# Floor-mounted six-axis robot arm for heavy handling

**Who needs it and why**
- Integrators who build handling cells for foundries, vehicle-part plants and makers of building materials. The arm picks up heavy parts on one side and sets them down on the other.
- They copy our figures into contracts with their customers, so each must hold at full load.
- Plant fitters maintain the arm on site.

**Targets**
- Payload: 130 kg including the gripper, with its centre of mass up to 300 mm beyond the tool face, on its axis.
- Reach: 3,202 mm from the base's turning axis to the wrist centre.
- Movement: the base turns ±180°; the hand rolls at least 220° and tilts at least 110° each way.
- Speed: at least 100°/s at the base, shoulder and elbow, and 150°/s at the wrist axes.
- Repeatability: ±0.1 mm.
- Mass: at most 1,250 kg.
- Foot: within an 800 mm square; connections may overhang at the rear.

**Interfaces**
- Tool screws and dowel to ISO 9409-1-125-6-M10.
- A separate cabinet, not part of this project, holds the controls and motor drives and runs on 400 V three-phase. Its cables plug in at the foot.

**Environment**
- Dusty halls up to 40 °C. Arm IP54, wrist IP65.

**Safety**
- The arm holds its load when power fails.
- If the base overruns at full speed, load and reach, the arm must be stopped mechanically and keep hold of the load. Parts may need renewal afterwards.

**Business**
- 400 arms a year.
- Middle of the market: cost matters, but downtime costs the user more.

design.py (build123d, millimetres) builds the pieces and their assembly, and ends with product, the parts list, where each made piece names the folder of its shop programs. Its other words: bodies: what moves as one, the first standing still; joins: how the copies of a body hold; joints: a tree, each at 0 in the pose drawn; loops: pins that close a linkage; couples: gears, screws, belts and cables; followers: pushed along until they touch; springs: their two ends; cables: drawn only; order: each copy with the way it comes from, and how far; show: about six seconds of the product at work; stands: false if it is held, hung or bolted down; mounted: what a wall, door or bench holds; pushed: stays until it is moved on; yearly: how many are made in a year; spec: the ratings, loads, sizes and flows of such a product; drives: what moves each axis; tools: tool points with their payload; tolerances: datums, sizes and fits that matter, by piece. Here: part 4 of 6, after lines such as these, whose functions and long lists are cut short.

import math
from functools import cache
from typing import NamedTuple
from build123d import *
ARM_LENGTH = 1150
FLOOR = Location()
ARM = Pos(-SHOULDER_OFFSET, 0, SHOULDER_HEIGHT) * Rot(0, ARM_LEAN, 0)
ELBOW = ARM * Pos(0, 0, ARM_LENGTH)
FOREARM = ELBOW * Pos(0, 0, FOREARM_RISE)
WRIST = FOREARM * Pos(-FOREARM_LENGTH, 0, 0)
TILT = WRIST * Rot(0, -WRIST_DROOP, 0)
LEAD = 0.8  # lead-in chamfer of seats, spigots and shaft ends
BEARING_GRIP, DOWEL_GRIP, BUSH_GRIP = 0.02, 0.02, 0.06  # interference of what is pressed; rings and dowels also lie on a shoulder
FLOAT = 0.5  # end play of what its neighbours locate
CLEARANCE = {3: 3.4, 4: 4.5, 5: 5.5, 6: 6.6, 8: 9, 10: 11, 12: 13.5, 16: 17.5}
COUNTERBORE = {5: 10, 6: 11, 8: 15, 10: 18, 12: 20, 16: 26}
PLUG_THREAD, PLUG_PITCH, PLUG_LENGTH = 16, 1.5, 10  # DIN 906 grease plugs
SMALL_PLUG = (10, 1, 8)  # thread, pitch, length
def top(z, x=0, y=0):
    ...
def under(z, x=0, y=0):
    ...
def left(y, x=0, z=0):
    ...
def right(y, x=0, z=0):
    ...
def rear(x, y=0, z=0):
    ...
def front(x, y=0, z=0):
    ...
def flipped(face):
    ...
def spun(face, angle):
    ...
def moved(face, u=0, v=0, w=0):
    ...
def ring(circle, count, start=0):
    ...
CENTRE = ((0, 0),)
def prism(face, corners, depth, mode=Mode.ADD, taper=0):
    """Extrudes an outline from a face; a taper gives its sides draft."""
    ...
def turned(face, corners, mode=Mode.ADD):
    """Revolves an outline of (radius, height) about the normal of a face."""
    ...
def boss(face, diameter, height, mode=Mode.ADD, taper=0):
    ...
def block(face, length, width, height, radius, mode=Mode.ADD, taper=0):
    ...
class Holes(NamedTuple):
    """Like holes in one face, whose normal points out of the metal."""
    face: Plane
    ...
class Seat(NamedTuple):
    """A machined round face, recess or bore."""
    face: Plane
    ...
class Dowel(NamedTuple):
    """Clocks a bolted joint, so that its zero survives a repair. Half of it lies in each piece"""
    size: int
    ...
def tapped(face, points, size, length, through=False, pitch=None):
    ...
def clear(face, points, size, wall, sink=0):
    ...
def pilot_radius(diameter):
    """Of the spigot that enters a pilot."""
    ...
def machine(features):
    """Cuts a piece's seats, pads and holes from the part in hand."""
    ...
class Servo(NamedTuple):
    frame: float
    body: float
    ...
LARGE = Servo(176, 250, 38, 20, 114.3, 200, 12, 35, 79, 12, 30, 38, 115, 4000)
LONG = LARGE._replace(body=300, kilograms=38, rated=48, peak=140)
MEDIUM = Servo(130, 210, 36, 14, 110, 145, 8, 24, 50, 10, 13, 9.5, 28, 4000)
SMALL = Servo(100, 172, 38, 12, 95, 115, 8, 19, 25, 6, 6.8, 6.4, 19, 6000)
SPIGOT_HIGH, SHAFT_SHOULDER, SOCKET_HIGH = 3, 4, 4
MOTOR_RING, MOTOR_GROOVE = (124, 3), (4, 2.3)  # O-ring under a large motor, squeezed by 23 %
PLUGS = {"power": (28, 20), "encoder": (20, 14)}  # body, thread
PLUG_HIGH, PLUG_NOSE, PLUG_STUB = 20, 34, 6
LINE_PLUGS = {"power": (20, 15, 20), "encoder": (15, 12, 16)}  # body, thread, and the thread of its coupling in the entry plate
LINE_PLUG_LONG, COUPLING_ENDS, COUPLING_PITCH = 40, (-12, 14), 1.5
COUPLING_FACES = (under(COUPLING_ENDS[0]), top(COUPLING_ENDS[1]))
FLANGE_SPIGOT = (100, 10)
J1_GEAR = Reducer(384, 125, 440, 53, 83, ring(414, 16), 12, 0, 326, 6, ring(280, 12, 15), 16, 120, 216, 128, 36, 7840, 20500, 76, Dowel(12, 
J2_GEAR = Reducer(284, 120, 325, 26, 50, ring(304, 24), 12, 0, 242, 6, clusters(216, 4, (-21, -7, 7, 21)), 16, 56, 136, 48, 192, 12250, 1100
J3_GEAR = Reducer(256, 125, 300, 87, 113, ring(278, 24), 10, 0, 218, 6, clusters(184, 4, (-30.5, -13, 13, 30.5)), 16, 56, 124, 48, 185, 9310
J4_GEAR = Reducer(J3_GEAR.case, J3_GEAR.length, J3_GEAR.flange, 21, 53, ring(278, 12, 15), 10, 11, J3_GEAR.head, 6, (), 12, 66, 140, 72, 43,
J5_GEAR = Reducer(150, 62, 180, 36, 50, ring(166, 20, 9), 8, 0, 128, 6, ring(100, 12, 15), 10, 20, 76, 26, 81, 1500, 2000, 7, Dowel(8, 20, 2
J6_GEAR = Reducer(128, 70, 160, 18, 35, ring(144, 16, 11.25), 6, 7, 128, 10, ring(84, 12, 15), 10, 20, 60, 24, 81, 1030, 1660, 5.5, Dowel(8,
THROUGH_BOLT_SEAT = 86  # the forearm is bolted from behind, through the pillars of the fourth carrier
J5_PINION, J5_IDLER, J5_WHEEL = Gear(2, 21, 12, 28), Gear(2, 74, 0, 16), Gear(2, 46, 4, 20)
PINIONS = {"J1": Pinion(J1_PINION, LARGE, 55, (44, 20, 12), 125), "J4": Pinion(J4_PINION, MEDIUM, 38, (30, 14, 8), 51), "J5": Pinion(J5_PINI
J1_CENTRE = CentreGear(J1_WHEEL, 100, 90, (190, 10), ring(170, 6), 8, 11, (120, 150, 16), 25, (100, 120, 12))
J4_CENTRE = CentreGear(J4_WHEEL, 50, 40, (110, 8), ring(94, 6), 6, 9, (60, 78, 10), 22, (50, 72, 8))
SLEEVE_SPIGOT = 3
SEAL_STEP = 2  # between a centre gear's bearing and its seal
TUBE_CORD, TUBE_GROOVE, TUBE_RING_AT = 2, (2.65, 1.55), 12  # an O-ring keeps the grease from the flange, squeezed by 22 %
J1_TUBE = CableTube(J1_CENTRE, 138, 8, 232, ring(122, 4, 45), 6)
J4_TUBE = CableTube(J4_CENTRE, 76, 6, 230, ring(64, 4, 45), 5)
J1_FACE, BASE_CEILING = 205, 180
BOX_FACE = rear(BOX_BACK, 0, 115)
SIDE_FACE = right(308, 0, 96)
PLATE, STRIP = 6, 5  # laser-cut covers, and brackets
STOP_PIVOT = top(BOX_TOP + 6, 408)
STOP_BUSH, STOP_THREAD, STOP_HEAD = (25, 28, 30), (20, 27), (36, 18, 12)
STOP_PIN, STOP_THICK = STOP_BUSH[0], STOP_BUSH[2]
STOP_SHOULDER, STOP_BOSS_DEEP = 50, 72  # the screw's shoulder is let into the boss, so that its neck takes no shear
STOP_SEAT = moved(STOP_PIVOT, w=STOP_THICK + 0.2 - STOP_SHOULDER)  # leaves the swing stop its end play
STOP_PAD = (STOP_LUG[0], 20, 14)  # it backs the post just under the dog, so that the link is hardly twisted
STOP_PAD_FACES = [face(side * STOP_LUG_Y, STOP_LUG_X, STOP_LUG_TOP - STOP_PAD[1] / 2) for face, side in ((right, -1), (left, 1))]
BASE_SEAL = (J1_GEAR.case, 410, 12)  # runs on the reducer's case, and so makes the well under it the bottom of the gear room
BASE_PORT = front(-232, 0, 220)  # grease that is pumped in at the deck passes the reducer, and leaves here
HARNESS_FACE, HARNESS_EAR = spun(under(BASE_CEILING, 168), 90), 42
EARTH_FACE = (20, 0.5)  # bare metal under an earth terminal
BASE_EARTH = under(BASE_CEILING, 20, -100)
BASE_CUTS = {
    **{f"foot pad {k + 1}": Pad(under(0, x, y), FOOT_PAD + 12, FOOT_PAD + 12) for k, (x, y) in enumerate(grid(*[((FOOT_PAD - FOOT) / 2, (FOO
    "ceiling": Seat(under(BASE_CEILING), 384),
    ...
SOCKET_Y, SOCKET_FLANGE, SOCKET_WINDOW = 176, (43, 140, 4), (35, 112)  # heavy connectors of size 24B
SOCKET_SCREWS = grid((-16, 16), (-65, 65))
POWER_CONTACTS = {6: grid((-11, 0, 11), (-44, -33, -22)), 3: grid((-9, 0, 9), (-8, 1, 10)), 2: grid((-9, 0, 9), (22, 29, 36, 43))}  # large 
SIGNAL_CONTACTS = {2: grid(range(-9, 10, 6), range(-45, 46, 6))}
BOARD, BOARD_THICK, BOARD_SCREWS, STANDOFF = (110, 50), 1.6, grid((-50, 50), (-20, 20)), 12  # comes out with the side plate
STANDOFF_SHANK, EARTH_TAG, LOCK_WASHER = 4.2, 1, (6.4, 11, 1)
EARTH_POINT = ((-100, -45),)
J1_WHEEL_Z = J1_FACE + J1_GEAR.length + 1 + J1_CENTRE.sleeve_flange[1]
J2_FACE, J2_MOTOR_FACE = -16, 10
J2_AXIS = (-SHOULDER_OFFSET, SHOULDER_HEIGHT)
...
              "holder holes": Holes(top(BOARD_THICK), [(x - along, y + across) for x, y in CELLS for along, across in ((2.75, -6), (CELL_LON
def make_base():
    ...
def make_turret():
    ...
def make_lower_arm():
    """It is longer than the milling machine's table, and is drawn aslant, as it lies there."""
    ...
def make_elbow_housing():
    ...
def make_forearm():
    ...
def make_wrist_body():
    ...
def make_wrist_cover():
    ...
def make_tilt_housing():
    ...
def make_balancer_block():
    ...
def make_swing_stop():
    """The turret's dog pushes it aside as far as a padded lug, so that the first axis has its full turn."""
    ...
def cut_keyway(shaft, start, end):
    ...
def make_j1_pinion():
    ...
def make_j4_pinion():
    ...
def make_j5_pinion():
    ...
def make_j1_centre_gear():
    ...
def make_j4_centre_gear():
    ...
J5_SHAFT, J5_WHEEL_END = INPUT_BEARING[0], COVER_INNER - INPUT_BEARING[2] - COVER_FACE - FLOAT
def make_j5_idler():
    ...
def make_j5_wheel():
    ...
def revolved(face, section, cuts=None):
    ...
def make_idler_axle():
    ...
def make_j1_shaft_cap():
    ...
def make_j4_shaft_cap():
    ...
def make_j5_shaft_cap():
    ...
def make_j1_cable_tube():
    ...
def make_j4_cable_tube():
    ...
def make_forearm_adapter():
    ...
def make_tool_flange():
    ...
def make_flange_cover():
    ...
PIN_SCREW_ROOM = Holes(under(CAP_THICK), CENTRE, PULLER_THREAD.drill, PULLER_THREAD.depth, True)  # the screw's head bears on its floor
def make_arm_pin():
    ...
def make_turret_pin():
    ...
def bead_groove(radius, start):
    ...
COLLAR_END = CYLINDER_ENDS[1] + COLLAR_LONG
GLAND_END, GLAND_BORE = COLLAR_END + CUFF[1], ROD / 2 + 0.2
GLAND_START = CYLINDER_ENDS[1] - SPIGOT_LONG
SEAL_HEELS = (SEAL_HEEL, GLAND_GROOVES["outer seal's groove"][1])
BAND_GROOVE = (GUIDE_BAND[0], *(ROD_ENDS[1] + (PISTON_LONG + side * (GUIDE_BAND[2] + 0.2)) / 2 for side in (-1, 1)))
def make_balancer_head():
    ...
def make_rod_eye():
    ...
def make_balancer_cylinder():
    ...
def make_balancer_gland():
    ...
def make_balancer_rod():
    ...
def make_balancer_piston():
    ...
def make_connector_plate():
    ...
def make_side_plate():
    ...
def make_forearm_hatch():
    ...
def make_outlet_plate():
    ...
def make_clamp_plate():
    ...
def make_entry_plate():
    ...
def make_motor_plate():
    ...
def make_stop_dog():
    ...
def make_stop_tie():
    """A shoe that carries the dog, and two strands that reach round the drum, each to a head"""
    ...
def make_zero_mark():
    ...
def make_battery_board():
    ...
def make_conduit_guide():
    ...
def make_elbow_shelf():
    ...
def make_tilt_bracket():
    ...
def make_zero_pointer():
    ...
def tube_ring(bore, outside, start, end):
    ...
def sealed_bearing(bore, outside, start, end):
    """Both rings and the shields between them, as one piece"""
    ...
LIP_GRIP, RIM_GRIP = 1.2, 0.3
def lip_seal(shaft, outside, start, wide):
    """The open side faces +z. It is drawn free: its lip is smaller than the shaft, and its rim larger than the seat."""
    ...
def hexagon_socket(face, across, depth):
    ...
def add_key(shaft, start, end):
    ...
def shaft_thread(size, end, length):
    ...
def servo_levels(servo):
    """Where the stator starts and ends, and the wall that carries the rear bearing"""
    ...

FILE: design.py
@cache
def servo_rotor(servo):
    start, end, _, brake_room = servo_levels(servo)
    shaft, journal, tail = (servo.shaft - 0.02) / 2, servo.shaft / 2 + 2.48, servo.shaft / 2 - 2
    with BuildPart() as rotor:
        turned(Plane.XY, ((0, servo.shaft_length), (shaft - LEAD, servo.shaft_length), (shaft, servo.shaft_length - LEAD), (shaft, SHAFT_SHOULDER), (journal, SHAFT_SHOULDER), (journal, start),
                          (0.25 * servo.frame, start), (0.25 * servo.frame, end), (journal, end), (journal, brake_room), (tail, brake_room), (tail, -servo.body - 14), (0, -servo.body - 14)))
        add_key(servo.shaft, SHAFT_SHOULDER + 2, servo.shaft_length - 2)
        machine({"thread": servo_thread(servo)})
    return rotor.part


def servo_thread(servo):
    return shaft_thread(servo.shaft_screw, servo.shaft_length, 2.2 * servo.shaft_screw)


@cache
def servo_bearing(servo):
    return sealed_bearing(servo.shaft + 5, 2 * servo.shaft, -14, 0)


@cache
def servo_brake(servo):
    brake_room = servo_levels(servo)[3]
    return tube_ring(servo.shaft - 3.5, 0.76 * servo.frame, 8 - servo.body, brake_room)


@cache
def servo_encoder(servo):
    return revolved(Plane.XY, ((servo.shaft / 2 - 1.9, -servo.body), (0.22 * servo.frame, -servo.body), (0.22 * servo.frame, -servo.body - 24), (0, -servo.body - 24), (0, -servo.body - 15), (servo.shaft / 2 - 1.9, -servo.body - 15)))


@cache
def motor_plug(kind):
    """A keyed right-angle plug with a coupling nut; its cable leaves toward +x."""
    body, thread = PLUGS[kind]
    with BuildPart() as plug:
        turned(Plane.XY, ((0, -PLUG_STUB), (thread / 2, -PLUG_STUB), (thread / 2, 0), (body / 2, 0), (body / 2, 8), (body / 2 - 4, 9), (body / 2 - 4, PLUG_HIGH), (0, PLUG_HIGH)))
        turned(rear(0, 0, PLUG_HIGH), ((0, 2 - body / 2), (body / 2 - 3, 2 - body / 2, 3), (body / 2 - 3, PLUG_NOSE - 12), (body / 2 - 2.5, PLUG_NOSE - 12), (body / 2 - 2.5, PLUG_NOSE - 4), (body / 2 - 5, PLUG_NOSE), (0, PLUG_NOSE)))
    return plug.part


@cache
def line_plug(kind):
    """A keyed straight plug with a coupling nut and a cable clamp; its cable leaves toward +z."""
    body, thread, _ = LINE_PLUGS[kind]
    return revolved(Plane.XY, ((0, -PLUG_STUB), (thread / 2, -PLUG_STUB), (thread / 2, 0), (body / 2, 0), (body / 2, 12), (body / 2 - 1.5, 13), (body / 2 - 1.5, LINE_PLUG_LONG - 4), (body / 2 - 3, LINE_PLUG_LONG), (0, LINE_PLUG_LONG)))


@cache
def coupling(kind):
    """Screws into the entry plate, and takes a line plug at each end."""
    _, thread, size = LINE_PLUGS[kind]
    with BuildPart() as part:
        boss(top(COUPLING_ENDS[0]), size, COUPLING_ENDS[1] - COUPLING_ENDS[0])
        with BuildSketch(top(ENTRY_THICK)):
            RegularPolygon(size / 2 + 2, 6, major_radius=False)
        extrude(amount=4)
        for face in COUPLING_FACES:
            boss(flipped(face), thread, PLUG_STUB + 1, Mode.SUBTRACT)
    return part.part


# ---------------------------------------------------------------- reducer: the carrier's face lies on z = 0; its pins and lobes are left plain
ECCENTRIC, UNIT_PLAY = 1, 0.06
CLOSED_GEARS = (J2_GEAR, J3_GEAR)  # a lid with grease windows shields their spur gears
SEAL_LEVELS, BEARING_LEVELS, DISC_LEVELS, REAR_PLATE, SPUR_LEVELS = (0.03, 0.12), ((0.14, 0.28), (0.61, 0.75)), ((0.3, 0.44), (0.45, 0.59)), 0.81, (0.84, 0.98)


def race(gear):
    return round(0.93 * gear.case)


def pillar(gear):
    return round(0.11 * gear.case)


def crank_pin(gear):
    return round(0.09 * gear.case)


def case_holes(gear):
    return clear(under(gear.flange_from), gear.case_points, gear.case_screw, gear.flange_to - gear.flange_from + 1, gear.case_sink)


def carrier_threads(gear):
    size = gear.carrier_screw
    length = min(2 * size, 30, int(gear.level(BEARING_LEVELS[0][1]) - gear.socket - 1))
    return tapped(under(gear.socket), gear.carrier_points, size, length, through=True)


def carrier_dowel(gear):
    return gear.dowel.seat(under(gear.socket))


def through_holes(gear):
    plate = gear.level(REAR_PLATE)
    return clear(top(plate), gear.pillars, gear.carrier_screw, plate + 1, sink=plate - THROUGH_BOLT_SEAT)


@cache
def reducer_case(gear):
    outside, seat, pins, start = pilot_radius(gear.case), race(gear) / 2, gear.journal / 2 + 2, gear.head_high + 1.5
    (_, pins_from), (pins_to, _) = [[gear.level(share) for share in levels] for levels in BEARING_LEVELS]
    with BuildPart() as case:
        turned(Plane.XY, ((seat, start), (outside - LEAD, start), (outside, start + LEAD), (outside, gear.flange_from), (gear.flange / 2 - 1, gear.flange_from), (gear.flange / 2, gear.flange_from + 1),
                          (gear.flange / 2, gear.flange_to - 1), (gear.flange / 2 - 1, gear.flange_to), (outside, gear.flange_to), (outside, gear.length - LEAD), (outside - LEAD, gear.length),
                          (seat, gear.length), (seat, pins_to), (pins, pins_to), (pins, pins_from), (seat, pins_from)))
        if gear in CLOSED_GEARS:
            with BuildSketch(under(gear.length)):
                Circle(seat + 1)
                with PolarLocations(0.33 * gear.case, 3, 60):
                    Circle(0.1 * gear.case, mode=Mode.SUBTRACT)
            extrude(amount=1.5)
        machine({"screw holes": case_holes(gear)})
    return case.part


@cache
def reducer_carrier(gear):
    head, journal, bore = pilot_radius(gear.head), (gear.journal - UNIT_PLAY) / 2, gear.bore / 2
    plate_end, plate_start = gear.level(BEARING_LEVELS[0][1]), gear.level(BEARING_LEVELS[1][0])
    with BuildPart() as carrier:
        turned(Plane.XY, ((bore, 0), (head - LEAD, 0), (head, LEAD), (head, gear.head_high), (journal, gear.head_high), (journal, gear.level(REAR_PLATE)), (bore, gear.level(REAR_PLATE))))
        with BuildSketch(top(plate_end)):
            Circle(gear.case / 2)
            with Locations(*gear.pillars):
                Circle(pillar(gear) / 2, mode=Mode.SUBTRACT)
        extrude(amount=plate_start - plate_end, mode=Mode.SUBTRACT)
        with BuildSketch(top(gear.level(0.24))):
            with PolarLocations(gear.crank_circle / 2, 3):
                Circle(crank_pin(gear) / 2)
        extrude(amount=gear.length, mode=Mode.SUBTRACT)
        if gear.socket:
            machine({"socket": Seat(under(0), FLANGE_SPIGOT[0], gear.socket, LEAD)})
        machine({"dowel": carrier_dowel(gear), "screw holes": carrier_threads(gear) if gear.carrier_points else through_holes(gear)})
    return carrier.part


@cache
def reducer_disc(gear):
    with BuildPart() as disc:
        with BuildSketch():
            Circle(gear.journal / 2)
            Circle(gear.bore / 2 + ECCENTRIC, mode=Mode.SUBTRACT)
            with Locations(*gear.pillars):
                Circle(pillar(gear) / 2 + ECCENTRIC + 0.5, mode=Mode.SUBTRACT)
            with PolarLocations(gear.crank_circle / 2, 3):
                Circle(crank_pin(gear) / 2 + 2 * ECCENTRIC, mode=Mode.SUBTRACT)
        extrude(amount=gear.level(DISC_LEVELS[0][1]) - gear.level(DISC_LEVELS[0][0]))
    return disc.part


@cache
def reducer_crank(gear):
    with BuildPart() as crank:
        boss(top(gear.level(0.24)), crank_pin(gear), gear.level(SPUR_LEVELS[0]) - gear.level(0.24))
        for (start, end), way in zip(DISC_LEVELS, (1, -1)):
            boss(top(gear.level(start), way * ECCENTRIC), crank_pin(gear) + 4 * ECCENTRIC, gear.level(end) - gear.level(start))
        boss(top(gear.level(SPUR_LEVELS[0])), gear.crank_circle - gear.sun - 0.2, gear.level(SPUR_LEVELS[1]) - gear.level(SPUR_LEVELS[0]))
    return crank.part


@cache
def reducer_bearing(gear):
    return sealed_bearing(gear.journal, race(gear), 0, gear.level(BEARING_LEVELS[0][1]) - gear.level(BEARING_LEVELS[0][0]))


def reducer_seal(gear):
    return lip_seal(gear.journal, race(gear), gear.level(SEAL_LEVELS[0]), gear.level(SEAL_LEVELS[1]) - gear.level(SEAL_LEVELS[0]))


def sleeve_threads(gear, centre):
    return tapped(top(gear.length + 1 + centre.sleeve_flange[1]), centre.points, centre.screw, centre.sleeve_flange[1], through=True)


def hollow_input(gear, centre):
    """The input gear of a hollow reducer, with a flange for the centre gear."""
    bore, pilot, face = centre.bore / 2, pilot_radius(centre.pilot), gear.length + 1 + centre.sleeve_flange[1]
    journal, flange = (gear.bore - UNIT_PLAY) / 2, centre.sleeve_flange[0] / 2
    return revolved(Plane.XY, ((bore, gear.level(0.64)), (journal, gear.level(0.64)), (journal, gear.level(REAR_PLATE) + 0.1), (gear.sun / 2, gear.level(REAR_PLATE) + 0.1), (gear.sun / 2, gear.length + 1), (flange, gear.length + 1),
                               (flange, face), (pilot, face), (pilot, face + SLEEVE_SPIGOT), (bore, face + SLEEVE_SPIGOT)), {"threads": sleeve_threads(gear, centre)})


class InputGear(NamedTuple):
    """Keyed on a motor's shaft and drawn on by a screw from its tip."""
    servo: Servo
    sun: float
    hub: float
    tip: float
    seat: float
    screw: int


J2_INPUT, J3_INPUT = InputGear(LONG, J2_GEAR.sun, 52, 144, 130, 75), InputGear(LARGE, J3_GEAR.sun, 52, 168, 154, 100)


def input_gear(shaft):
    bore, end, screw = shaft.servo.shaft / 2, shaft.servo.shaft_length + 2, shaft.servo.shaft_screw
    with BuildPart() as part:
        turned(Plane.XY, ((bore + 0.5, SHAFT_SHOULDER), (shaft.hub / 2, SHAFT_SHOULDER), (shaft.hub / 2, end + 6), (shaft.sun / 2, end + 12), (shaft.sun / 2, shaft.tip - 1), (shaft.sun / 2 - 1, shaft.tip),
                          (COUNTERBORE[screw] / 2, shaft.tip), (COUNTERBORE[screw] / 2, shaft.seat), (CLEARANCE[screw] / 2, shaft.seat), (CLEARANCE[screw] / 2, end), (bore, end), (bore, SHAFT_SHOULDER + 0.5)))
        cut_keyway(shaft.servo.shaft, SHAFT_SHOULDER, end)
    return part.part


def j6_input():
    """Runs in the carrier; the motor's shaft plugs into it."""
    bore, end, sun, journal = SMALL.shaft / 2, SMALL.shaft_length + 2, J6_GEAR.sun / 2, (J6_GEAR.bore - UNIT_PLAY) / 2
    shoulder, tip = (J6_MOTOR_FACE - J6_FACE - J6_GEAR.level(share) for share in (REAR_PLATE, 0.62))
    with BuildPart() as part:
        turned(Plane.XY, ((bore + 0.5, SHAFT_SHOULDER), (16, SHAFT_SHOULDER), (16, end + 6), (sun, end + 12), (sun, shoulder - 0.1), (journal, shoulder - 0.1), (journal, tip), (0, tip), (0, end), (bore, end), (bore, SHAFT_SHOULDER + 0.5)))
        cut_keyway(SMALL.shaft, SHAFT_SHOULDER, end)
    return part.part


def j5_input():
    gear, journal = J5_GEAR, (J5_GEAR.bore - UNIT_PLAY) / 2
    shoulder, end, shaft = COVER_FACE - J5_FACE, COVER_INNER - J5_FACE, (J5_SHAFT - 0.02) / 2
    with BuildPart() as part:
        turned(Plane.XY, ((0, gear.level(0.62)), (journal, gear.level(0.62)), (journal, gear.level(REAR_PLATE) + 0.1), (gear.sun / 2, gear.level(REAR_PLATE) + 0.1), (gear.sun / 2, shoulder), (shaft, shoulder), (shaft, end - 0.5), (shaft - 0.5, end), (0, end)))
        add_key(J5_SHAFT, shoulder + 2, shoulder + J5_WHEEL.end - 2)
    return part.part


# ---------------------------------------------------------------- standard parts
CAP_HEADS = {3: (5.5, 2.5), 4: (7, 3), 5: (8.5, 4), 6: (10, 5), 8: (13, 6), 10: (16, 8), 12: (18, 10), 16: (24, 14)}  # ISO 4762: head, key
DOWEL_LEADS = {6: 1.2, 8: 1.6, 12: 2.5, 16: 3}  # ISO 8734
BUTTON_HEADS = {4: (7.6, 2.2, 2.5), 6: (10.5, 3.3, 4), 8: (14, 4.4, 5)}  # ISO 7380: head, height, key


@cache
def screw(kind, size, length):
    shank = ((0, -length), (0.38 * size, -length), (size / 2, 0.12 * size - length), (size / 2, 0))
    with BuildPart() as part:
        if kind == "Button screw":
            head, high, key = BUTTON_HEADS[size]
            turned(Plane.XY, (*shank, (head / 2, 0), (head / 2, 0.15 * high), (0.45 * head, 0.4 * high), (0.34 * head, 0.78 * high), (0.21 * head, high), (0, high)))
        else:
            (head, key), high = CAP_HEADS[size], size
            turned(Plane.XY, (*shank, (head / 2, 0), (head / 2, 0.9 * high), (0.45 * head, high), (0, high)))
        hexagon_socket(top(high), key, 0.55 * high)
    return part.part


def headless(size, length, key):
    with BuildPart() as part:
        turned(Plane.XY, ((0, 0), (size / 2, 0), (size / 2, 0.6 - length), (size / 2 - 0.6, -length), (0, -length)))
        hexagon_socket(Plane.XY, key, 5)
    return part.part

def shoulder_screw():
    (size, long), (wide, high, key), shank, neck, head = STOP_THREAD, STOP_HEAD, (STOP_PIN - 0.05) / 2, 0.42 * STOP_THREAD[0], STOP_SHOULDER
    with BuildPart() as part:
        turned(Plane.XY, ((0, -long), (size / 2 - 1, -long), (size / 2, 1 - long), (size / 2, -4), (neck, -4), (neck, 0), (shank, 0), (shank, head), (wide / 2, head), (wide / 2, head + high - 1), (wide / 2 - 1, head + high), (0, head + high)))
        hexagon_socket(top(head + high), key, 10)
    return part.part


def bearing_ring(size, outer):
    bore, outside, wide = size
    parting = 0.68 * bore + 0.32 * outside
    return tube_ring(parting + 0.5, outside, 0, wide) if outer else tube_ring(bore, parting, 0, wide)


def thin_bearing_ring(size, outer):
    """The balls are a rib on the inner ring, which runs in the outer ring's track"""
    bore, outside, wide = size
    parting, play = (bore + outside) / 4, 0.05 * outer
    back, land, track = (outside / 2, parting + 0.25, parting + 2.25) if outer else (bore / 2, parting, parting + 2)
    near, far = 0.3 * wide - play, 0.7 * wide + play
    return revolved(Plane.XY, ((back, 0), (land, 0), (land, near), (track, near), (track, far), (land, far), (land, wide), (back, wide)))


def o_ring(size):
    with BuildPart() as part:
        Torus(sum(size) / 2, size[1] / 2)
    return part.part


def dowel_pin(dowel):
    radius, lead = dowel.size / 2, DOWEL_LEADS[dowel.size]
    cuts = {"thread": tapped(top(dowel.length), CENTRE, dowel.puller, 1.5 * dowel.puller)} if dowel.puller else {}
    return revolved(Plane.XY, ((0, 0), (radius - lead * math.tan(math.radians(15)), 0), (radius, lead), (radius, dowel.length, 0.08 * dowel.size), (0, dowel.length)), cuts)


def sealing_cap(bore):
    """Rubber over a steel cup; its open side faces +z."""
    rim = (bore + RIM_GRIP) / 2
    return revolved(Plane.XY, ((0, 0), (rim - 1, 0), (rim, 1), (rim, CAP_THICK - 1), (rim - 1, CAP_THICK), (rim - 3, CAP_THICK), (rim - 3, 2), (0, 2)))


def rod_seal():
    """Drawn free: its lips spread past rod and seat."""
    inner, outer, high, lip = ROD_SEAL[0] / 2, ROD_SEAL[1] / 2, ROD_SEAL[2], LIP_GRIP / 2
    return revolved(Plane.XY, ((inner + 0.2, 0), (outer - 0.2, 0), (outer + lip, 0.82 * high), (outer, high), (outer - 1.2, high), ((inner + outer) / 2, 0.55 * high), (inner + 1.2, high), (inner, high), (inner - lip, 0.82 * high)))


def bush(size):
    bore, outside, long = size
    return tube_ring(bore, outside + BUSH_GRIP, 0, long)


def split_ring(bore, outside, start, end):
    """A strip of PTFE, which opens to go into its groove."""
    with BuildPart() as part:
        add(tube_ring(bore, outside, start, end))
        block(top(start, outside / 2), outside - bore + 2, 1, end - start, 0.2, Mode.SUBTRACT)
    return part.part


def gas_valve():
    """A block with the charging valve under a cap, a gauge on its outer side and a burst disc on its inner."""
    wide, long, high = VALVE_BLOCK
    with BuildPart() as valve:
        boss(under(0), 10, 12)
        with BuildSketch():
            RegularPolygon(8.5, 6, major_radius=False)
        extrude(amount=6)
        block(top(6), wide, long, high, 2)
        boss(top(6 + high), 12, 4)
        boss(front(-wide / 2, 0, 6 + high / 2), high - 1, 7)
        boss(rear(wide / 2, 0, 6 + high / 2), 12, 4)
    return valve.part


BELLOWS_END, CUFF_GRIP = BALANCER_SPAN - ROD_ENDS[0], 0.976  # the cuffs are stretched over their seats


def bellows():
    root, crest, cuff, wall = BELLOWS[0] / 2, BELLOWS[1] / 2, CUFF[1], 1.5
    near, far = CUFF_GRIP * CUFF[0] / 2, CUFF_GRIP * EYE_SHANK / 2
    start, step = COLLAR_END + cuff + 2, (BELLOWS_END - COLLAR_END - cuff - 4) / BELLOWS_FOLDS / 2
    inside = [(near, start), *((crest - wall if k % 2 else root, start + k * step) for k in range(1, 2 * BELLOWS_FOLDS)), (far, BELLOWS_END - 2)]
    outside = [(radius + wall, z) for radius, z in ((far, BELLOWS_END + cuff), *reversed(inside), (near, COLLAR_END))]
    return revolved(Plane.XY, [*bead_groove(near, COLLAR_END)[1:], *inside, *bead_groove(far, BELLOWS_END + cuff - BEAD[0])[:-1], *outside])


def ring_terminal():
    """Its barrel points to +x."""
    with BuildPart() as terminal:
        boss(Plane.XY, 12, EARTH_TAG)
        block(top(0, 8), 16, 6, EARTH_TAG, 1)
        boss(rear(11, 0, 3.3), 6.5, 10)
        boss(Plane.XY, 6.5, EARTH_TAG, Mode.SUBTRACT)
    return terminal.part


def buffer():
    return revolved(Plane.XY, ((4.5, 0), (BUFFER[0] / 2, 0), (BUFFER[0] / 2 - 1, BUFFER[1], 3), (7.5, BUFFER[1]), (7.5, BUFFER_SEAT), (4.5, BUFFER_SEAT)))


def elbow_buffer():
    (wide, high), (size, long) = ELBOW_BUFFER, ELBOW_BUFFER_STUD
    return revolved(Plane.XY, ((0, -long), (size / 2, -long), (size / 2, 0), (wide / 2, 0), (wide / 2, high, 2), (0, high)))


STOP_PAD_THREAD = tapped(under(0), CENTRE, 8, 8, through=True)


def stop_pad():
    with BuildPart() as pad:
        block(Plane.XY, *STOP_PAD, 3)
        machine({"thread": STOP_PAD_THREAD})
    return pad.part


@cache
def conduit_clamp(clamp):
    """Stands on z = 0, with the conduit along y."""
    body = clamp.conduit / 2 + 4.5
    with BuildPart() as part:
        prism(left(clamp.long / 2), ((-body, 0), (body, 0), (body, clamp.high + body, body - 1), (-body, clamp.high + body, body - 1)), clamp.long)
        block(Plane.XY, 2 * (clamp.ear + clamp.screw + 0.5), clamp.long, clamp.ear_thick, 2)
        boss(left(clamp.long / 2, 0, clamp.high), clamp.conduit + 0.4, clamp.long, Mode.SUBTRACT)
        machine({"screw holes": clear(top(clamp.ear_thick), clamp.points, clamp.screw, clamp.ear_thick + 1)})
    return part.part


def wear_ring():
    """Its bore sits in the conduit's corrugations."""
    bore, outside, end = MAIN_CLAMP.conduit / 2 - 1, WEAR_RING[0] / 2, WEAR_RING[1] / 2
    return revolved(Plane.XY, ((bore, -end), (bore + 3, -end), (outside + 1, 0, outside + 4), (bore + 3, end), (bore, end)))


def elbow_gland():
    """Its conduit leaves toward +x."""
    with BuildPart() as gland:
        turned(Plane.XY, ((0, -PLATE - 4), (GLAND_THREAD / 2, -PLATE - 4), (GLAND_THREAD / 2, 0), (15, 0), (15, 7), (12, 8), (12, GLAND_HIGH + 12, 8), (0, GLAND_HIGH + 12)))
        turned(rear(0, 0, GLAND_HIGH), ((0, 0), (11.8, 0), (11.8, GLAND_NOSE - 16), (14, GLAND_NOSE - 16), (14, GLAND_NOSE, 2), (0, GLAND_NOSE)))
        boss(top(-PLATE - 4), GLAND_BORE_SIZE, PLATE + 4 + GLAND_HIGH + 6, Mode.SUBTRACT)
        boss(rear(-6, 0, GLAND_HIGH), WRIST_CLAMP.conduit + 0.4, GLAND_NOSE + 6, Mode.SUBTRACT)
    return gland.part


SOCKET_BACK = 20
LEVER, LEVER_THICK, LEVER_PIVOT, LEVER_GRIP = ((22, 10, 4), (50, 10, 8), (82, 23, 3), (80, 33, 3), (48, 34, 8), (34, 46, 3), (22, 40, 4)), 4, (32, 18), (76, 27)


def heavy_socket(contacts):
    """A bulkhead housing of size 24B with its coded insert and two locking levers."""
    (wide, long), flank = SOCKET_WINDOW, SOCKET_FLANGE[0] / 2
    with BuildPart() as socket:
        block(Plane.XY, *SOCKET_FLANGE, 4)
        block(Plane.XY, SOCKET_FLANGE[0], long + 8, 29, 4)
        block(under(0), wide - 1, long - 8, SOCKET_BACK, 3)
        for side in (-1, 1):
            for x in (flank, -flank - LEVER_THICK):
                prism(rear(x), [(side * y, z, radius) for y, z, radius in LEVER][::side], LEVER_THICK)
            boss(rear(-flank - LEVER_THICK - 2, side * LEVER_PIVOT[0], LEVER_PIVOT[1]), 10, 2 * (flank + LEVER_THICK + 2))
            boss(rear(-flank, side * LEVER_GRIP[0], LEVER_GRIP[1]), 7, 2 * flank)
        block(top(14), wide, long, 15, 3, Mode.SUBTRACT)
        machine({**{size: Holes(top(14), points, size, 6) for size, points in contacts.items()}, "screw holes": clear(top(SOCKET_FLANGE[2]), SOCKET_SCREWS, 4, SOCKET_FLANGE[2] + 1)})
    return socket.part


# ================================================================ where the pieces sit
def at(frame, face, u=0, v=0, w=0, spin=0):
    return frame * spun(moved(face, u, v, w), spin).location


def normal(place):
    return Plane(place).z_dir


def meshed(wheel_place, wheel, place, gear):
    """Spins a gear until its teeth lie in the gaps of the wheel."""
    ours, theirs = Plane(place).to_local_coords(wheel_place.position), Plane(wheel_place).to_local_coords(place.position)
    share = math.degrees(math.atan2(theirs.Y, theirs.X)) * wheel.teeth / 360 * round(normal(place).dot(normal(wheel_place)))
    return place * Rot(0, 0, math.degrees(math.atan2(ours.Y, ours.X)) - (0.5 - share) * 360 / gear.teeth)


GEARS = {"J1": J1_GEAR, "J2": J2_GEAR, "J3": J3_GEAR, "J4": J4_GEAR, "J5": J5_GEAR, "J6": J6_GEAR}
SERVOS = {"J1": LARGE, "J2": LONG, "J3": LARGE, "J4": MEDIUM, "J5": SMALL, "J6": SMALL}
CASE_LINK = {"J1": "turret", "J2": "lower arm", "J3": "lower arm", "J4": "elbow", "J5": "forearm", "J6": "tilt"}
CARRIER_LINK = {"J1": "base", "J2": "turret", "J3": "elbow", "J4": "forearm", "J5": "tilt", "J6": "flange"}
MOTOR_LINK = {"J1": "turret", "J2": "turret", "J3": "elbow", "J4": "elbow", "J5": "forearm", "J6": "tilt"}
GEAR_AT = {"J1": at(FLOOR, top(J1_FACE)), "J2": at(ARM, left(J2_FACE)), "J3": at(ELBOW, left(J3_FACE)), "J4": at(FOREARM, rear(J4_FACE)), "J5": at(WRIST, right(J5_FACE)), "J6": at(TILT, rear(J6_FACE))}
CARRIER_AT = {**GEAR_AT, "J2": at(FLOOR, left(J2_FACE, *J2_AXIS)), "J4": at(FOREARM, rear(J4_FACE), spin=J4_SPIN), "J5": at(TILT, right(J5_FACE))}
MOTOR_AT = {
    "J1": at(FLOOR, under(J1_MOTOR_FACE, *J1_MOTOR_XY), spin=-90),
    "J2": at(FLOOR, left(J2_MOTOR_FACE, *J2_AXIS)),
    "J3": at(ELBOW, left(J3_MOTOR_FACE), spin=180),
    "J4": at(ELBOW, front(J4_MOTOR_FACE, *J4_MOTOR_YZ)),
    "J5": at(WRIST, right(J5_MOTOR_FACE, J5_MOTOR_X)),
    "J6": at(TILT, front(J6_MOTOR_FACE), spin=180),
}
CENTRE_AT = {"J1": at(FLOOR, top(J1_WHEEL_Z)), "J4": at(FOREARM, rear(J4_WHEEL_X))}
CENTRES = {"J1": J1_CENTRE, "J4": J4_CENTRE}
J5_WHEEL_AT, INPUT_BEARING_AT = at(WRIST, right(COVER_FACE)), at(WRIST, right(COVER_INNER - INPUT_BEARING[2]))
AXLE_AT = at(WRIST, right(COVER_FACE, IDLER_X))
IDLER_AT = meshed(J5_WHEEL_AT, J5_WHEEL, AXLE_AT * Pos(0, 0, J5_WHEEL.start), J5_IDLER)
ROTOR_AT = {**MOTOR_AT, **{axis: meshed(CENTRE_AT[axis], CENTRES[axis].gear, MOTOR_AT[axis], PINIONS[axis].gear) for axis in CENTRES}, "J5": meshed(IDLER_AT, J5_IDLER, MOTOR_AT["J5"], J5_PINION)}
PLUG_SPIN = {"J1": (180, 180), "J2": (180, 180), "J3": (90, 130), "J4": (0, 0), "J5": (0, 180), "J6": (90, 130)}  # power, encoder
PLUG_AT = {(axis, kind): at(MOTOR_AT[axis], servo.sockets[kind], spin=spin) for axis, servo in SERVOS.items() for kind, spin in zip(PLUGS, PLUG_SPIN[axis])}
J1_TUBE_AT, J4_TUBE_AT = at(FLOOR, top(BASE_CEILING - J1_TUBE.thick)), at(FOREARM, rear(TUBE_ROOT - J4_TUBE.thick))
BLOCKS_AT = [Pos(BLOCK_FACES[0].origin), Pos(BLOCK_FACES[1].origin) * Rot(180, 0, 0)]
CONNECTOR_PLATE_AT, SIDE_PLATE_AT, OUTLET_AT = at(FLOOR, BOX_FACE), at(FLOOR, SIDE_FACE), at(WRIST, OUTLET_FACE)
HATCHES_AT = [at(FOREARM, face) for face in (HATCH_FACE, TIP_HATCH_FACE)]
SOCKETS_AT = [CONNECTOR_PLATE_AT * Pos(side * SOCKET_Y, 0, PLATE) for side in (-1, 1)]
BOARD_AT = at(SIDE_PLATE_AT, under(PLATE - STANDOFF))
EARTHS_AT = [at(CONNECTOR_PLATE_AT, under(EARTH_FACE[1], *EARTH_POINT[0]), spin=-90), at(FLOOR, BASE_EARTH)]  # a toothed washer lies under each terminal, on bare metal
DOG_AT, MARK_AT, POINTER_AT = Pos(0, 0, DOG_TOP - DOG_THICK), at(FOREARM, MARK_FACE), at(FLOOR, POINTER_FACE)
TIE_AT = Pos(TIE_SHIFT, 0, DOG_TOP)
GUIDE_AT, TILT_BRACKET_AT = at(FLOOR, GUIDE_FACE, spin=180), at(TILT, TILT_BRACKET_FACE)
SHELVES_AT = [at(ELBOW, face, spin=90) for face in ELBOW_BRACKETS]
CLAMP_PLATES_AT = [at(ARM, CLAMP_BOSSES[0], spin=180), at(ARM, CLAMP_BOSSES[1])]
MOTOR_PLATE_AT = at(WRIST, right(J5_MOTOR_FACE, J5_MOTOR_X + MOTOR_PLATE_SHIFT))
MAIN_CLAMPS_AT = [at(GUIDE_AT, flipped(GUIDE.faces[-1]), GUIDE_CLAMP_AT, spin=90), *(place * Pos(0, CLAMP_PLATE_SHIFT, STRIP) for place in CLAMP_PLATES_AT),
                  *(at(place, flipped(SHELF.faces[-1]), SHELF_CLAMP_AT, spin=90) for place in SHELVES_AT)]
WRIST_CLAMP_AT = at(OUTLET_AT, top(PLATE, OUTLET_CLAMP), spin=90)
TILT_CLAMP_PLACE = at(TILT_BRACKET_AT, TILT_BRACKET.faces[-1], TILT_CLAMP_AT, w=TILT_BRACKET.thick, spin=90)
GLAND_AT = at(OUTLET_AT, top(PLATE, OUTLET_GLAND), spin=180)
WEAR_RINGS_AT = [at(ARM, Plane((0, -443, 0), z_dir=(-0.1, 0.05, 1))), at(ARM, Plane((0, -474, ARM_LENGTH), z_dir=(-0.1, -0.05, 1)))]
PORTS = {"base": [at(FLOOR, BASE_PORT)], "turret": [at(FLOOR, face) for face in (*TURRET_PORTS, J2_PORT)], "lower arm": [at(ARM, face) for face in ARM_PORTS], "elbow": [at(ELBOW, face) for face in (ELBOW_PORT, *BULKHEAD_PORTS)],
         "forearm": [at(WRIST, face) for face in WRIST_PORTS], "tilt": [at(TILT, face, w=-6) for face in TILT_PORTS]}
SMALL_PORTS_AT = [at(ELBOW, J3_PORT), at(TILT, J5_PORT), at(TILT, J6_PORT, w=-0.5), at(FOREARM, J4_PORT)]
HARNESS_CLAMP_AT, DECK_CLAMP_AT, ENTRY_AT = at(FLOOR, HARNESS_FACE), at(FLOOR, DECK_FACE), at(WRIST, rear(WRIST_SEAT))
COUPLING_AT = {lead: ENTRY_AT * Pos(*place) for lead, place in COUPLINGS.items()}
LINE_PLUGS_AT = {kind: [at(COUPLING_AT[axis, kind], face) for face in COUPLING_FACES for axis in ("J5", "J6")] for kind in LINE_PLUGS}
ACCESS_CAPS_AT = [at(ELBOW, front(BULKHEAD, *place), w=ACCESS_LEAD) for place in ACCESS_HOLES]
EYE_BEARINGS_AT = [at(frame, rear(-EYE_BEARING[2] / 2)) for frame in (BALANCER, ROD_END)]
END_SEALS_AT = [at(BALANCER, face(end + side * (O_RING_AT - O_RING_GROOVE[1] / 2))) for face, end, side in zip((top, under), CYLINDER_ENDS, (1, -1))]  # each groove's outer wall
FLANGE_COVER_AT = at(TILT, FLANGE_FLOOR)
MOTOR_RINGS_AT = [place * Pos(0, 0, MOTOR_GROOVE[1] / 2) for axis, place in MOTOR_AT.items() if SERVOS[axis].frame == LARGE.frame]
ARM_PIN_PLACE = at(ARM, right(CAP_FACE, EAR_X))


def axes_of(servo):
    return [axis for axis in SERVOS if SERVOS[axis] is servo]


def motors(servo):
    return [MOTOR_AT[axis] for axis in axes_of(servo)]


def motor_bearings(servo):
    return [place * Pos(0, 0, z) for place in motors(servo) for z in (-2, servo_levels(servo)[2])]


def discs(axis):
    return [CARRIER_AT[axis] * Pos(way * ECCENTRIC, 0, GEARS[axis].level(start)) for (start, _), way in zip(DISC_LEVELS, (1, -1))]


def cranks(axis):
    return [CARRIER_AT[axis] * Pos(*point) for point in ring(GEARS[axis].crank_circle, 3)]


def main_bearings(axis):
    return [GEAR_AT[axis] * Pos(0, 0, GEARS[axis].level(start)) for start, _ in BEARING_LEVELS]


def tube_seal_at(axis):
    centre = CENTRES[axis]
    return at(CENTRE_AT[axis], under(centre.bearing_at + centre.bearing[2] + SEAL_STEP + centre.seal[2]))


def cap_at(axis):
    return ROTOR_AT[axis] * Pos(0, 0, PINIONS[axis].cap_seat)


class Screws(NamedTuple):
    body: str
    places: list
    size: int
    length: int
    kind: str = "Screw"

    @property
    def name(self):
        return f"{self.kind} M{self.size}x{self.length}"


def into(frame, holes, grip):
    """Where the heads bear, over threads."""
    return [at(frame, holes.face, u, v, grip) for u, v in holes.points]


def through(frame, holes):
    """Where the heads bear, on clearance holes."""
    return into(frame, holes, -holes.sink[1])


def motor_screws(axis):
    return [at(MOTOR_AT[axis], under(-SERVOS[axis].flange), u, v) for u, v in SERVOS[axis].points]


def clamp_screws(place, clamp):
    return [place * Pos(u, v, clamp.ear_thick) for u, v in clamp.points]


# Socket cap screws are of class 12.9, tightened by torque (as 8.8 in bare aluminium and in the stop tie; in thread inserts to 38 kN at the forearm's root and 30 at the wrist); every grease plug, and every screw but the two for earth, gets medium thread locker.
# Faces that shut a gear room and have no O-ring get liquid gasket, which is not drawn
SCREWS = {
    "side plate": Screws("base", through(SIDE_PLATE_AT, SIDE_PLATE_CUTS["screw holes"]), 6, 16),
    "connector plate": Screws("base", through(CONNECTOR_PLATE_AT, CONNECTOR_PLATE_CUTS["screw holes"]), 6, 16),
    "sockets": Screws("base", into(CONNECTOR_PLATE_AT, CONNECTOR_PLATE_CUTS["socket threads"], SOCKET_FLANGE[2]), 4, 10),
    "plate earth": Screws("base", [EARTHS_AT[0] * Pos(0, 0, LOCK_WASHER[2] + EARTH_TAG)], 6, 8, "Bright screw"),
    "base earth": Screws("base", [EARTHS_AT[1] * Pos(0, 0, LOCK_WASHER[2] + EARTH_TAG)], 6, 8, "Bright screw"),
    "stop pads": Screws("base", [place for k in (1, 2) for place in through(FLOOR, BASE_CUTS[f"pad hole {k}"])], 8, 25),
    "board": Screws("base", through(BOARD_AT, BOARD_CUTS["screw holes"]), 3, 6),
    "J1 carrier": Screws("base", into(GEAR_AT["J1"], carrier_threads(J1_GEAR), J1_FACE - BASE_CEILING), 16, 50),
    "J1 tube": Screws("base", through(J1_TUBE_AT, J1_TUBE.cuts["screw holes"]), 6, 20),
    "harness clamp": Screws("base", clamp_screws(HARNESS_CLAMP_AT, HARNESS_CLAMP), 6, 20),
    "J1 case": Screws("turret", through(GEAR_AT["J1"], case_holes(J1_GEAR)), 12, 50),
    "tie": Screws("turret", through(TIE_AT, TIE_CUTS["screw holes"]), 5, 20),
    "dog": Screws("turret", through(DOG_AT, DOG_CUTS["screw holes"]), 12, 35, "Painted screw"),
    "deck clamp": Screws("turret", clamp_screws(DECK_CLAMP_AT, DECK_CLAMP), 6, 20),
    "pointer": Screws("turret", through(POINTER_AT, POINTER_CUTS["screw holes"]), 5, 12),

    "front buffer": Screws("turret", [at(FLOOR, BUFFER_SEATS[0], w=BUFFER_SEAT)], 8, 16, "Button screw"),
    "rear buffer": Screws("turret", [at(FLOOR, BUFFER_SEATS[1], w=BUFFER_SEAT)], 8, 16, "Button screw"),
    "J1 motor": Screws("turret", motor_screws("J1"), 12, 40),
    "J2 carrier": Screws("turret", through(FLOOR, TURRET_CUTS["J2 carrier holes"]), 16, 50),
    "J2 motor": Screws("turret", motor_screws("J2"), 12, 40),
    "blocks": Screws("turret", [place for frame in BLOCKS_AT for place in through(frame, BLOCK_CUTS["screw holes"])], 16, 50),
    "guide": Screws("turret", through(GUIDE_AT, GUIDE_CUTS["screw holes"]), 8, 16, "Button screw"),
    "guide clamp": Screws("turret", clamp_screws(MAIN_CLAMPS_AT[0], MAIN_CLAMP), 5, 16),
    "J1 centre gear": Screws("J1 input", through(CENTRE_AT["J1"], J1_CENTRE.cuts["screw holes"]), 8, 20),
    "J1 pinion": Screws("J1 rotor", [cap_at("J1") * Pos(0, 0, PINIONS["J1"].cap[2])], 12, 80),
    "J2 input": Screws("J2 rotor", [ROTOR_AT["J2"] * Pos(0, 0, J2_INPUT.seat)], 12, J2_INPUT.screw),
    "J2 case": Screws("lower arm", through(GEAR_AT["J2"], case_holes(J2_GEAR)), 12, 45),
    "J3 case": Screws("lower arm", through(GEAR_AT["J3"], case_holes(J3_GEAR)), 10, 45),
    "arm pin": Screws("lower arm", [at(ARM_PIN_PLACE, PIN_SCREW_ROOM.face, w=-PIN_SCREW_ROOM.depth)], 12, 120),
    "clamp plates": Screws("lower arm", [place for frame in CLAMP_PLATES_AT for place in through(frame, CLAMP_PLATE_CUTS["screw holes"])], 6, 16, "Button screw"),
    "arm clamps": Screws("lower arm", [place for frame in MAIN_CLAMPS_AT[1:3] for place in clamp_screws(frame, MAIN_CLAMP)], 5, 16),
    "J3 carrier": Screws("elbow", through(ELBOW, ELBOW_CUTS["J3 carrier holes"]), 16, 50),
    "J3 motor": Screws("elbow", motor_screws("J3"), 12, 40),
    "J3 input": Screws("J3 rotor", [ROTOR_AT["J3"] * Pos(0, 0, J3_INPUT.seat)], 12, J3_INPUT.screw),
    "J4 case": Screws("elbow", through(GEAR_AT["J4"], case_holes(J4_GEAR)), 10, 40, "Painted screw"),
    "J4 motor": Screws("elbow", motor_screws("J4"), 8, 30),
    "left shelf": Screws("elbow", through(SHELVES_AT[0], SHELF_CUTS["screw holes"]), 8, 16, "Button screw"),
    "right shelf": Screws("elbow", through(SHELVES_AT[1], SHELF_CUTS["screw holes"]), 8, 16, "Button screw"),
    "left clamp": Screws("elbow", clamp_screws(MAIN_CLAMPS_AT[3], MAIN_CLAMP), 5, 16),
    "right clamp": Screws("elbow", clamp_screws(MAIN_CLAMPS_AT[4], MAIN_CLAMP), 5, 16),
    "J4 centre gear": Screws("J4 input", through(CENTRE_AT["J4"], J4_CENTRE.cuts["screw holes"]), 6, 16),
    "J4 pinion": Screws("J4 rotor", [cap_at("J4") * Pos(0, 0, PINIONS["J4"].cap[2])], 10, 30),
    "J4 carrier": Screws("forearm", through(CARRIER_AT["J4"], through_holes(J4_GEAR)), 12, 110),
    "J4 tube": Screws("forearm", through(J4_TUBE_AT, J4_TUBE.cuts["screw holes"]), 5, 20),
    "forearm root": Screws("forearm", through(FOREARM, ADAPTER_CUTS["forearm holes"]), 10, 50),
    "mark": Screws("forearm", through(MARK_AT, MARK_CUTS["screw holes"]), 5, 30),
    "hatch": Screws("forearm", through(HATCHES_AT[0], HATCH_CUTS["screw holes"]), 4, 10, "Button screw"),
    "tip hatch": Screws("forearm", through(HATCHES_AT[1], HATCH_CUTS["screw holes"]), 4, 10, "Button screw"),
    "wrist flange": Screws("forearm", into(FOREARM, FOREARM_CUTS["wrist threads"], WRIST_GRIP + WRIST_WASHER[2]), 10, 45, "Painted screw"),
    "wrist cheek": Screws("forearm", into(WRIST, WRIST_CUTS["flange threads"], WRIST_GRIP + WRIST_WASHER[2]), 10, 45, "Painted screw"),
    "J5 case": Screws("forearm", into(WRIST, WRIST_CUTS["case threads"], J5_GEAR.flange_to - J5_GEAR.flange_from), 8, 30),
    "J5 motor": Screws("forearm", motor_screws("J5"), 8, 20),
    "motor plate": Screws("forearm", through(MOTOR_PLATE_AT, MOTOR_PLATE_CUTS["screw holes"]), 6, 20),
    "idler axle": Screws("forearm", [AXLE_AT * Pos(0, 0, IDLER_COLLAR + IDLER_BEARING[2] + AXLE_WASHER[1])], 8, 40),
    "cover": Screws("forearm", through(WRIST, COVER_CUTS["screw holes"]), 5, 30),
    "entry plate": Screws("forearm", through(ENTRY_AT, ENTRY_CUTS["screw holes"]), 4, 12),
    "outlet": Screws("forearm", through(OUTLET_AT, OUTLET_PLATE_CUTS["screw holes"]), 4, 12),
    "wrist clamp": Screws("forearm", clamp_screws(WRIST_CLAMP_AT, WRIST_CLAMP), 4, 30),
    "J5 pinion": Screws("J5 rotor", [cap_at("J5") * Pos(0, 0, PINIONS["J5"].cap[2])], 6, 16),
    "J5 carrier": Screws("tilt", through(TILT, TILT_CUTS["J5 carrier holes"]), 10, 30),
    "J6 case": Screws("tilt", through(GEAR_AT["J6"], case_holes(J6_GEAR)), 6, 20, "Painted screw"),
    "J6 motor": Screws("tilt", motor_screws("J6"), 8, 25),
    "tilt bracket": Screws("tilt", through(TILT_BRACKET_AT, TILT_BRACKET_CUTS["screw holes"]), 5, 12, "Bright screw"),
    "tilt clamp": Screws("tilt", clamp_screws(TILT_CLAMP_PLACE, TILT_CLAMP), 4, 12),
    "tool flange": Screws("flange", through(TILT, FLANGE_CUTS["screw holes"]), 10, 25),
    "flange cover": Screws("flange", [FLANGE_COVER_AT * Pos(0, 0, FLANGE_COVER)], 6, 10, "Button screw"),
    "flange notch": Screws("flange", into(TILT, FLANGE_CUTS["notch thread"], 0), 5, 8, "Bright screw"),
}

WRIST_WASHERS_AT = [place * Pos(0, 0, -WRIST_WASHER[2]) for role in ("wrist flange", "wrist cheek") for place in SCREWS[role].places]
INSERTS_AT = [place for frame, holes in ((FOREARM, FOREARM_CUTS["root threads"]), (FOREARM, FOREARM_CUTS["wrist threads"]), (WRIST, WRIST_CUTS["flange threads"]))
              for place in into(frame, holes, -INSERT_SUNK)]


class Pin(NamedTuple):
    body: str
    pressed_in: str
    dowel: Dowel
    place: Location

    @property
    def name(self):
        return f"Dowel {self.dowel.size}x{self.dowel.length}"


DOWELS = {
    **{axis: Pin(CARRIER_LINK[axis], f"{axis} reducer carrier-1", gear.dowel, *into(CARRIER_AT[axis], carrier_dowel(gear), 0)) for axis, gear in GEARS.items()},
    "forearm root": Pin("forearm", "Forearm adapter-1", ROOT_DOWEL, *into(FOREARM, ADAPTER_CUTS["forearm dowel"], 0)),
    "forearm tip": Pin("forearm", "Forearm-1", TIP_DOWEL, *into(FOREARM, FOREARM_CUTS["tip dowel"], 0)),
    **{f"dog {k}": Pin("turret", "Stop dog-1", dowel, *into(TIE_AT, TIE_CUTS[f"dowel hole {k}"], dowel.length / 2 - TIE_THICK + FLOAT)) for k, dowel in enumerate(DOG_DOWELS, 1)},
    **{f"cover {k}": Pin("forearm", "Wrist body-1", dowel, *into(WRIST, WRIST_CUTS[f"cover dowel {k}"], 0)) for k, dowel in enumerate(COVER_DOWELS, 1)},
    **{f"plate {k}": Pin("forearm", "Wrist body-1", dowel, *into(WRIST, WRIST_CUTS[f"plate dowel {k}"], 0)) for k, dowel in enumerate(MOTOR_PLATE_DOWELS, 1)},
}


def dowels(name):
    return [(pin.place * Pos(0, 0, -pin.dowel.length / 2), dowel_pin(pin.dowel)) for pin in DOWELS.values() if pin.name == name]


def screws(name):
    return [(place, screw(group.kind, group.size, group.length)) for group in SCREWS.values() if group.name == name for place in group.places]


if __name__ == "__main__":
    standoff = tube_ring(3, STANDOFF_SHANK, 0, STANDOFF)
    bumper = buffer()
    pillow = make_balancer_block()
    clamp_plate = make_clamp_plate()
    wear_ball = wear_ring()
    eye_inner, eye_outer = thin_bearing_ring(EYE_BEARING, False), thin_bearing_ring(EYE_BEARING, True)
    gas_seal = rod_seal()
    back_up_ring = split_ring(O_RING_GROOVE[0], LAND - 0.06, 0, BACK_UP)
    lug_pad = stop_pad()
    elbow_bumper = elbow_buffer()
    access_cap = sealing_cap(ACCESS_CAP)
    terminal = ring_terminal()
    lock_washer = tube_ring(*LOCK_WASHER[:2], 0, LOCK_WASHER[2])
    flange_washer = tube_ring(*WRIST_WASHER[:2], 0, WRIST_WASHER[2])
    wire_insert = tube_ring(INSERT[0], INSERT_TAP[0], -INSERT[1], 0)
    end_seal = o_ring(O_RING)
    shelf = make_elbow_shelf()
    grease_plug = headless(PLUG_THREAD, PLUG_LENGTH, 8)
    small_plug = headless(*SMALL_PLUG[::2], 5)
    hatch = make_forearm_hatch()
    motor_ring = o_ring(MOTOR_RING)
    assembly = Compound(children=[
        FLOOR * make_base(),  # Base-1
        at(FLOOR, STOP_PIVOT) * make_swing_stop(),  # Swing stop-1
        at(FLOOR, STOP_SEAT) * shoulder_screw(),  # Shoulder screw-1
        at(FLOOR, STOP_PIVOT) * bush(STOP_BUSH),  # Stop bush-1
        *[at(FLOOR, face) * lug_pad for face in STOP_PAD_FACES],  # Stop pad
        at(FLOOR, flipped(BASE_CUTS["seal seat"].face)) * lip_seal(*BASE_SEAL[:2], 0, BASE_SEAL[2]),  # J1 base seal-1
        CONNECTOR_PLATE_AT * make_connector_plate(),  # Connector plate-1
        SOCKETS_AT[0] * heavy_socket(POWER_CONTACTS),  # Heavy socket-1
        SOCKETS_AT[1] * heavy_socket(SIGNAL_CONTACTS),  # Signal socket-1
        *[place * standoff for place in into(SIDE_PLATE_AT, SIDE_PLATE_CUTS["standoff holes"]._replace(face=under(PLATE)), 0)],  # Standoff
        *[place * Pos(0, 0, LOCK_WASHER[2]) * terminal for place in EARTHS_AT],  # Earth terminal
        *[place * lock_washer for place in EARTHS_AT],  # Lock washer
        BOARD_AT * make_battery_board(),  # Battery board-1
        SIDE_PLATE_AT * make_side_plate(),  # Side plate-1
        J1_TUBE_AT * make_j1_cable_tube(),  # J1 cable tube-1
        at(J1_TUBE_AT, top(J1_TUBE.thick + TUBE_RING_AT)) * o_ring(J1_TUBE.o_ring),  # J1 tube O-ring-1
        HARNESS_CLAMP_AT * conduit_clamp(HARNESS_CLAMP),  # Harness clamp-1
        FLOOR * make_turret(),  # Turret-1
        TIE_AT * make_stop_tie(),  # Stop tie-1
        DOG_AT * make_stop_dog(),  # Stop dog-1
        POINTER_AT * make_zero_pointer(),  # Zero pointer-1
        *[place * bumper for place in [at(FLOOR, seat) for seat in BUFFER_SEATS]],  # Buffer
        *[place * pillow for place in BLOCKS_AT],  # Balancer block
        at(FLOOR, right(BALANCER_Y, PIN_X, PIN_Z)) * make_turret_pin(),  # Turret pin-1
        GUIDE_AT * make_conduit_guide(),  # Conduit guide-1
        DECK_CLAMP_AT * conduit_clamp(DECK_CLAMP),  # Deck clamp-1
        ARM * Rot(0, -ARM_ASLANT, 0) * make_lower_arm(),  # Lower arm-1
        ARM_PIN_PLACE * make_arm_pin(),  # Arm pin-1
        ARM_PIN_PLACE * sealing_cap(CAP),  # Pin cap-1
        *[at(ARM, seat) * elbow_bumper for seat in ELBOW_BUFFER_SEATS],  # Elbow buffer
        *[place * clamp_plate for place in CLAMP_PLATES_AT],  # Clamp plate
        *[place * conduit_clamp(MAIN_CLAMP) for place in MAIN_CLAMPS_AT],  # Main clamp
        *[place * wear_ball for place in WEAR_RINGS_AT],  # Wear ring
        BALANCER * make_balancer_head(),  # Balancer head-1
        BALANCER * make_balancer_cylinder(),  # Balancer cylinder-1
        BALANCER * make_balancer_gland(),  # Balancer gland-1
        ROD_END * make_balancer_rod(),  # Balancer rod-1
        ROD_END * make_balancer_piston(),  # Balancer piston-1
        ROD_END * make_rod_eye(),  # Rod eye-1
        *[place * eye_inner for place in EYE_BEARINGS_AT],  # Eye bearing inner
        *[place * eye_outer for place in EYE_BEARINGS_AT],  # Eye bearing outer
        ROD_END * split_ring(GUIDE_BAND[0], GUIDE_BAND[1] - 0.06, BAND_GROOVE[1] + 0.1, BAND_GROOVE[2] - 0.1),  # Guide band-1
        at(BALANCER, top(GLAND_START)) * bush(ROD_BUSH),  # Rod bush-1
        *[at(BALANCER, under(heel)) * gas_seal for heel in SEAL_HEELS],  # Rod seal
        BALANCER * lip_seal(*WIPER[:2], GLAND_END - WIPER[2], WIPER[2]),  # Rod wiper-1
        *[place * Pos(0, 0, (O_RING_GROOVE[1] + BACK_UP) / 2) * end_seal for place in END_SEALS_AT],  # O-ring
        *[place * back_up_ring for place in END_SEALS_AT],  # Back-up ring
        at(BALANCER, VALVE_FACE) * tube_ring(*VALVE_SEAL[:2], 0, VALVE_SEAL[2]),  # Bonded seal-1
        at(BALANCER, VALVE_FACE, w=VALVE_SEAL[2]) * gas_valve(),  # Gas valve-1
        BALANCER * bellows(),  # Bellows-1
        ELBOW * make_elbow_housing(),  # Elbow housing-1
        *[place * shelf for place in SHELVES_AT],  # Elbow shelf
        *[place * access_cap for place in ACCESS_CAPS_AT],  # Access cap
        FOREARM * make_forearm_adapter(),  # Forearm adapter-1
        MARK_AT * make_zero_mark(),  # Zero mark-1
        J4_TUBE_AT * make_j4_cable_tube(),  # J4 cable tube-1
        at(J4_TUBE_AT, top(J4_TUBE.thick + TUBE_RING_AT)) * o_ring(J4_TUBE.o_ring),  # J4 tube O-ring-1
        FOREARM * make_forearm(),  # Forearm-1
        *[place * hatch for place in HATCHES_AT],  # Forearm hatch
        WRIST * make_wrist_body(),  # Wrist body-1
        WRIST * make_wrist_cover(),  # Wrist cover-1
        ENTRY_AT * make_entry_plate(),  # Entry plate-1
        *[COUPLING_AT[axis, "power"] * coupling("power") for axis in ("J5", "J6")],  # Power coupling
        *[COUPLING_AT[axis, "encoder"] * coupling("encoder") for axis in ("J5", "J6")],  # Encoder coupling
        *[place * line_plug("power") for place in LINE_PLUGS_AT["power"]],  # Power line plug
        *[place * line_plug("encoder") for place in LINE_PLUGS_AT["encoder"]],  # Encoder line plug
        *[place * flange_washer for place in WRIST_WASHERS_AT],  # Flange washer
        *[place * wire_insert for place in INSERTS_AT],  # Thread insert
        MOTOR_PLATE_AT * make_motor_plate(),  # Motor plate-1
        OUTLET_AT * make_outlet_plate(),  # Outlet plate-1
        GLAND_AT * elbow_gland(),  # Elbow gland-1
        WRIST_CLAMP_AT * conduit_clamp(WRIST_CLAMP),  # Wrist clamp-1
        TILT * make_tilt_housing(),  # Tilt housing-1
        TILT_BRACKET_AT * make_tilt_bracket(),  # Tilt bracket-1
        TILT_CLAMP_PLACE * conduit_clamp(TILT_CLAMP),  # Tilt clamp-1
        TILT * make_tool_flange(),  # Tool flange-1
        FLANGE_COVER_AT * make_flange_cover(),  # Flange cover-1

        *[place * grease_plug for place in sum(PORTS.values(), [])],  # Grease plug
        ROTOR_AT["J1"] * make_j1_pinion(),  # J1 pinion-1
        ROTOR_AT["J4"] * make_j4_pinion(),  # J4 pinion-1
        ROTOR_AT["J5"] * make_j5_pinion(),  # J5 pinion-1
        CENTRE_AT["J1"] * make_j1_centre_gear(),  # J1 centre gear-1
        CENTRE_AT["J1"] * Pos(0, 0, J1_CENTRE.bearing_at) * thin_bearing_ring(J1_CENTRE.bearing, False),  # J1 centre bearing inner-1
        CENTRE_AT["J1"] * Pos(0, 0, J1_CENTRE.bearing_at) * thin_bearing_ring(J1_CENTRE.bearing, True),  # J1 centre bearing outer-1
        tube_seal_at("J1") * lip_seal(*J1_CENTRE.seal[:2], 0, J1_CENTRE.seal[2]),  # J1 tube seal-1
        CENTRE_AT["J4"] * make_j4_centre_gear(),  # J4 centre gear-1
        CENTRE_AT["J4"] * Pos(0, 0, J4_CENTRE.bearing_at) * thin_bearing_ring(J4_CENTRE.bearing, False),  # J4 centre bearing inner-1
        CENTRE_AT["J4"] * Pos(0, 0, J4_CENTRE.bearing_at) * thin_bearing_ring(J4_CENTRE.bearing, True),  # J4 centre bearing outer-1
        tube_seal_at("J4") * lip_seal(*J4_CENTRE.seal[:2], 0, J4_CENTRE.seal[2]),  # J4 tube seal-1
        J5_WHEEL_AT * make_j5_wheel(),  # J5 wheel-1
        IDLER_AT * make_j5_idler(),  # J5 idler-1
        AXLE_AT * make_idler_axle(),  # Idler axle-1
        AXLE_AT * Pos(0, 0, IDLER_COLLAR) * bearing_ring(IDLER_BEARING, False),  # Idler bearing inner-1
        AXLE_AT * Pos(0, 0, IDLER_COLLAR) * bearing_ring(IDLER_BEARING, True),  # Idler bearing outer-1
        INPUT_BEARING_AT * bearing_ring(INPUT_BEARING, False),  # Input bearing inner-1
        INPUT_BEARING_AT * bearing_ring(INPUT_BEARING, True),  # Input bearing outer-1
        cap_at("J1") * make_j1_shaft_cap(),  # J1 shaft cap-1
        cap_at("J4") * make_j4_shaft_cap(),  # J4 shaft cap-1
        cap_at("J5") * make_j5_shaft_cap(),  # J5 shaft cap-1
        at(AXLE_AT, top(IDLER_COLLAR + IDLER_BEARING[2])) * tube_ring(CLEARANCE[8], AXLE_WASHER[0], 0, AXLE_WASHER[1]),  # Washer M8-1
        *[place * small_plug for place in SMALL_PORTS_AT],  # Small grease plug
        GEAR_AT["J1"] * reducer_case(J1_GEAR),  # J1 reducer case-1
        CARRIER_AT["J1"] * reducer_carrier(J1_GEAR),  # J1 reducer carrier-1
        *[place * reducer_bearing(J1_GEAR) for place in main_bearings("J1")],  # J1 reducer bearing
        *[place * reducer_disc(J1_GEAR) for place in discs("J1")],  # J1 reducer disc
        *[place * reducer_crank(J1_GEAR) for place in cranks("J1")],  # J1 reducer crank
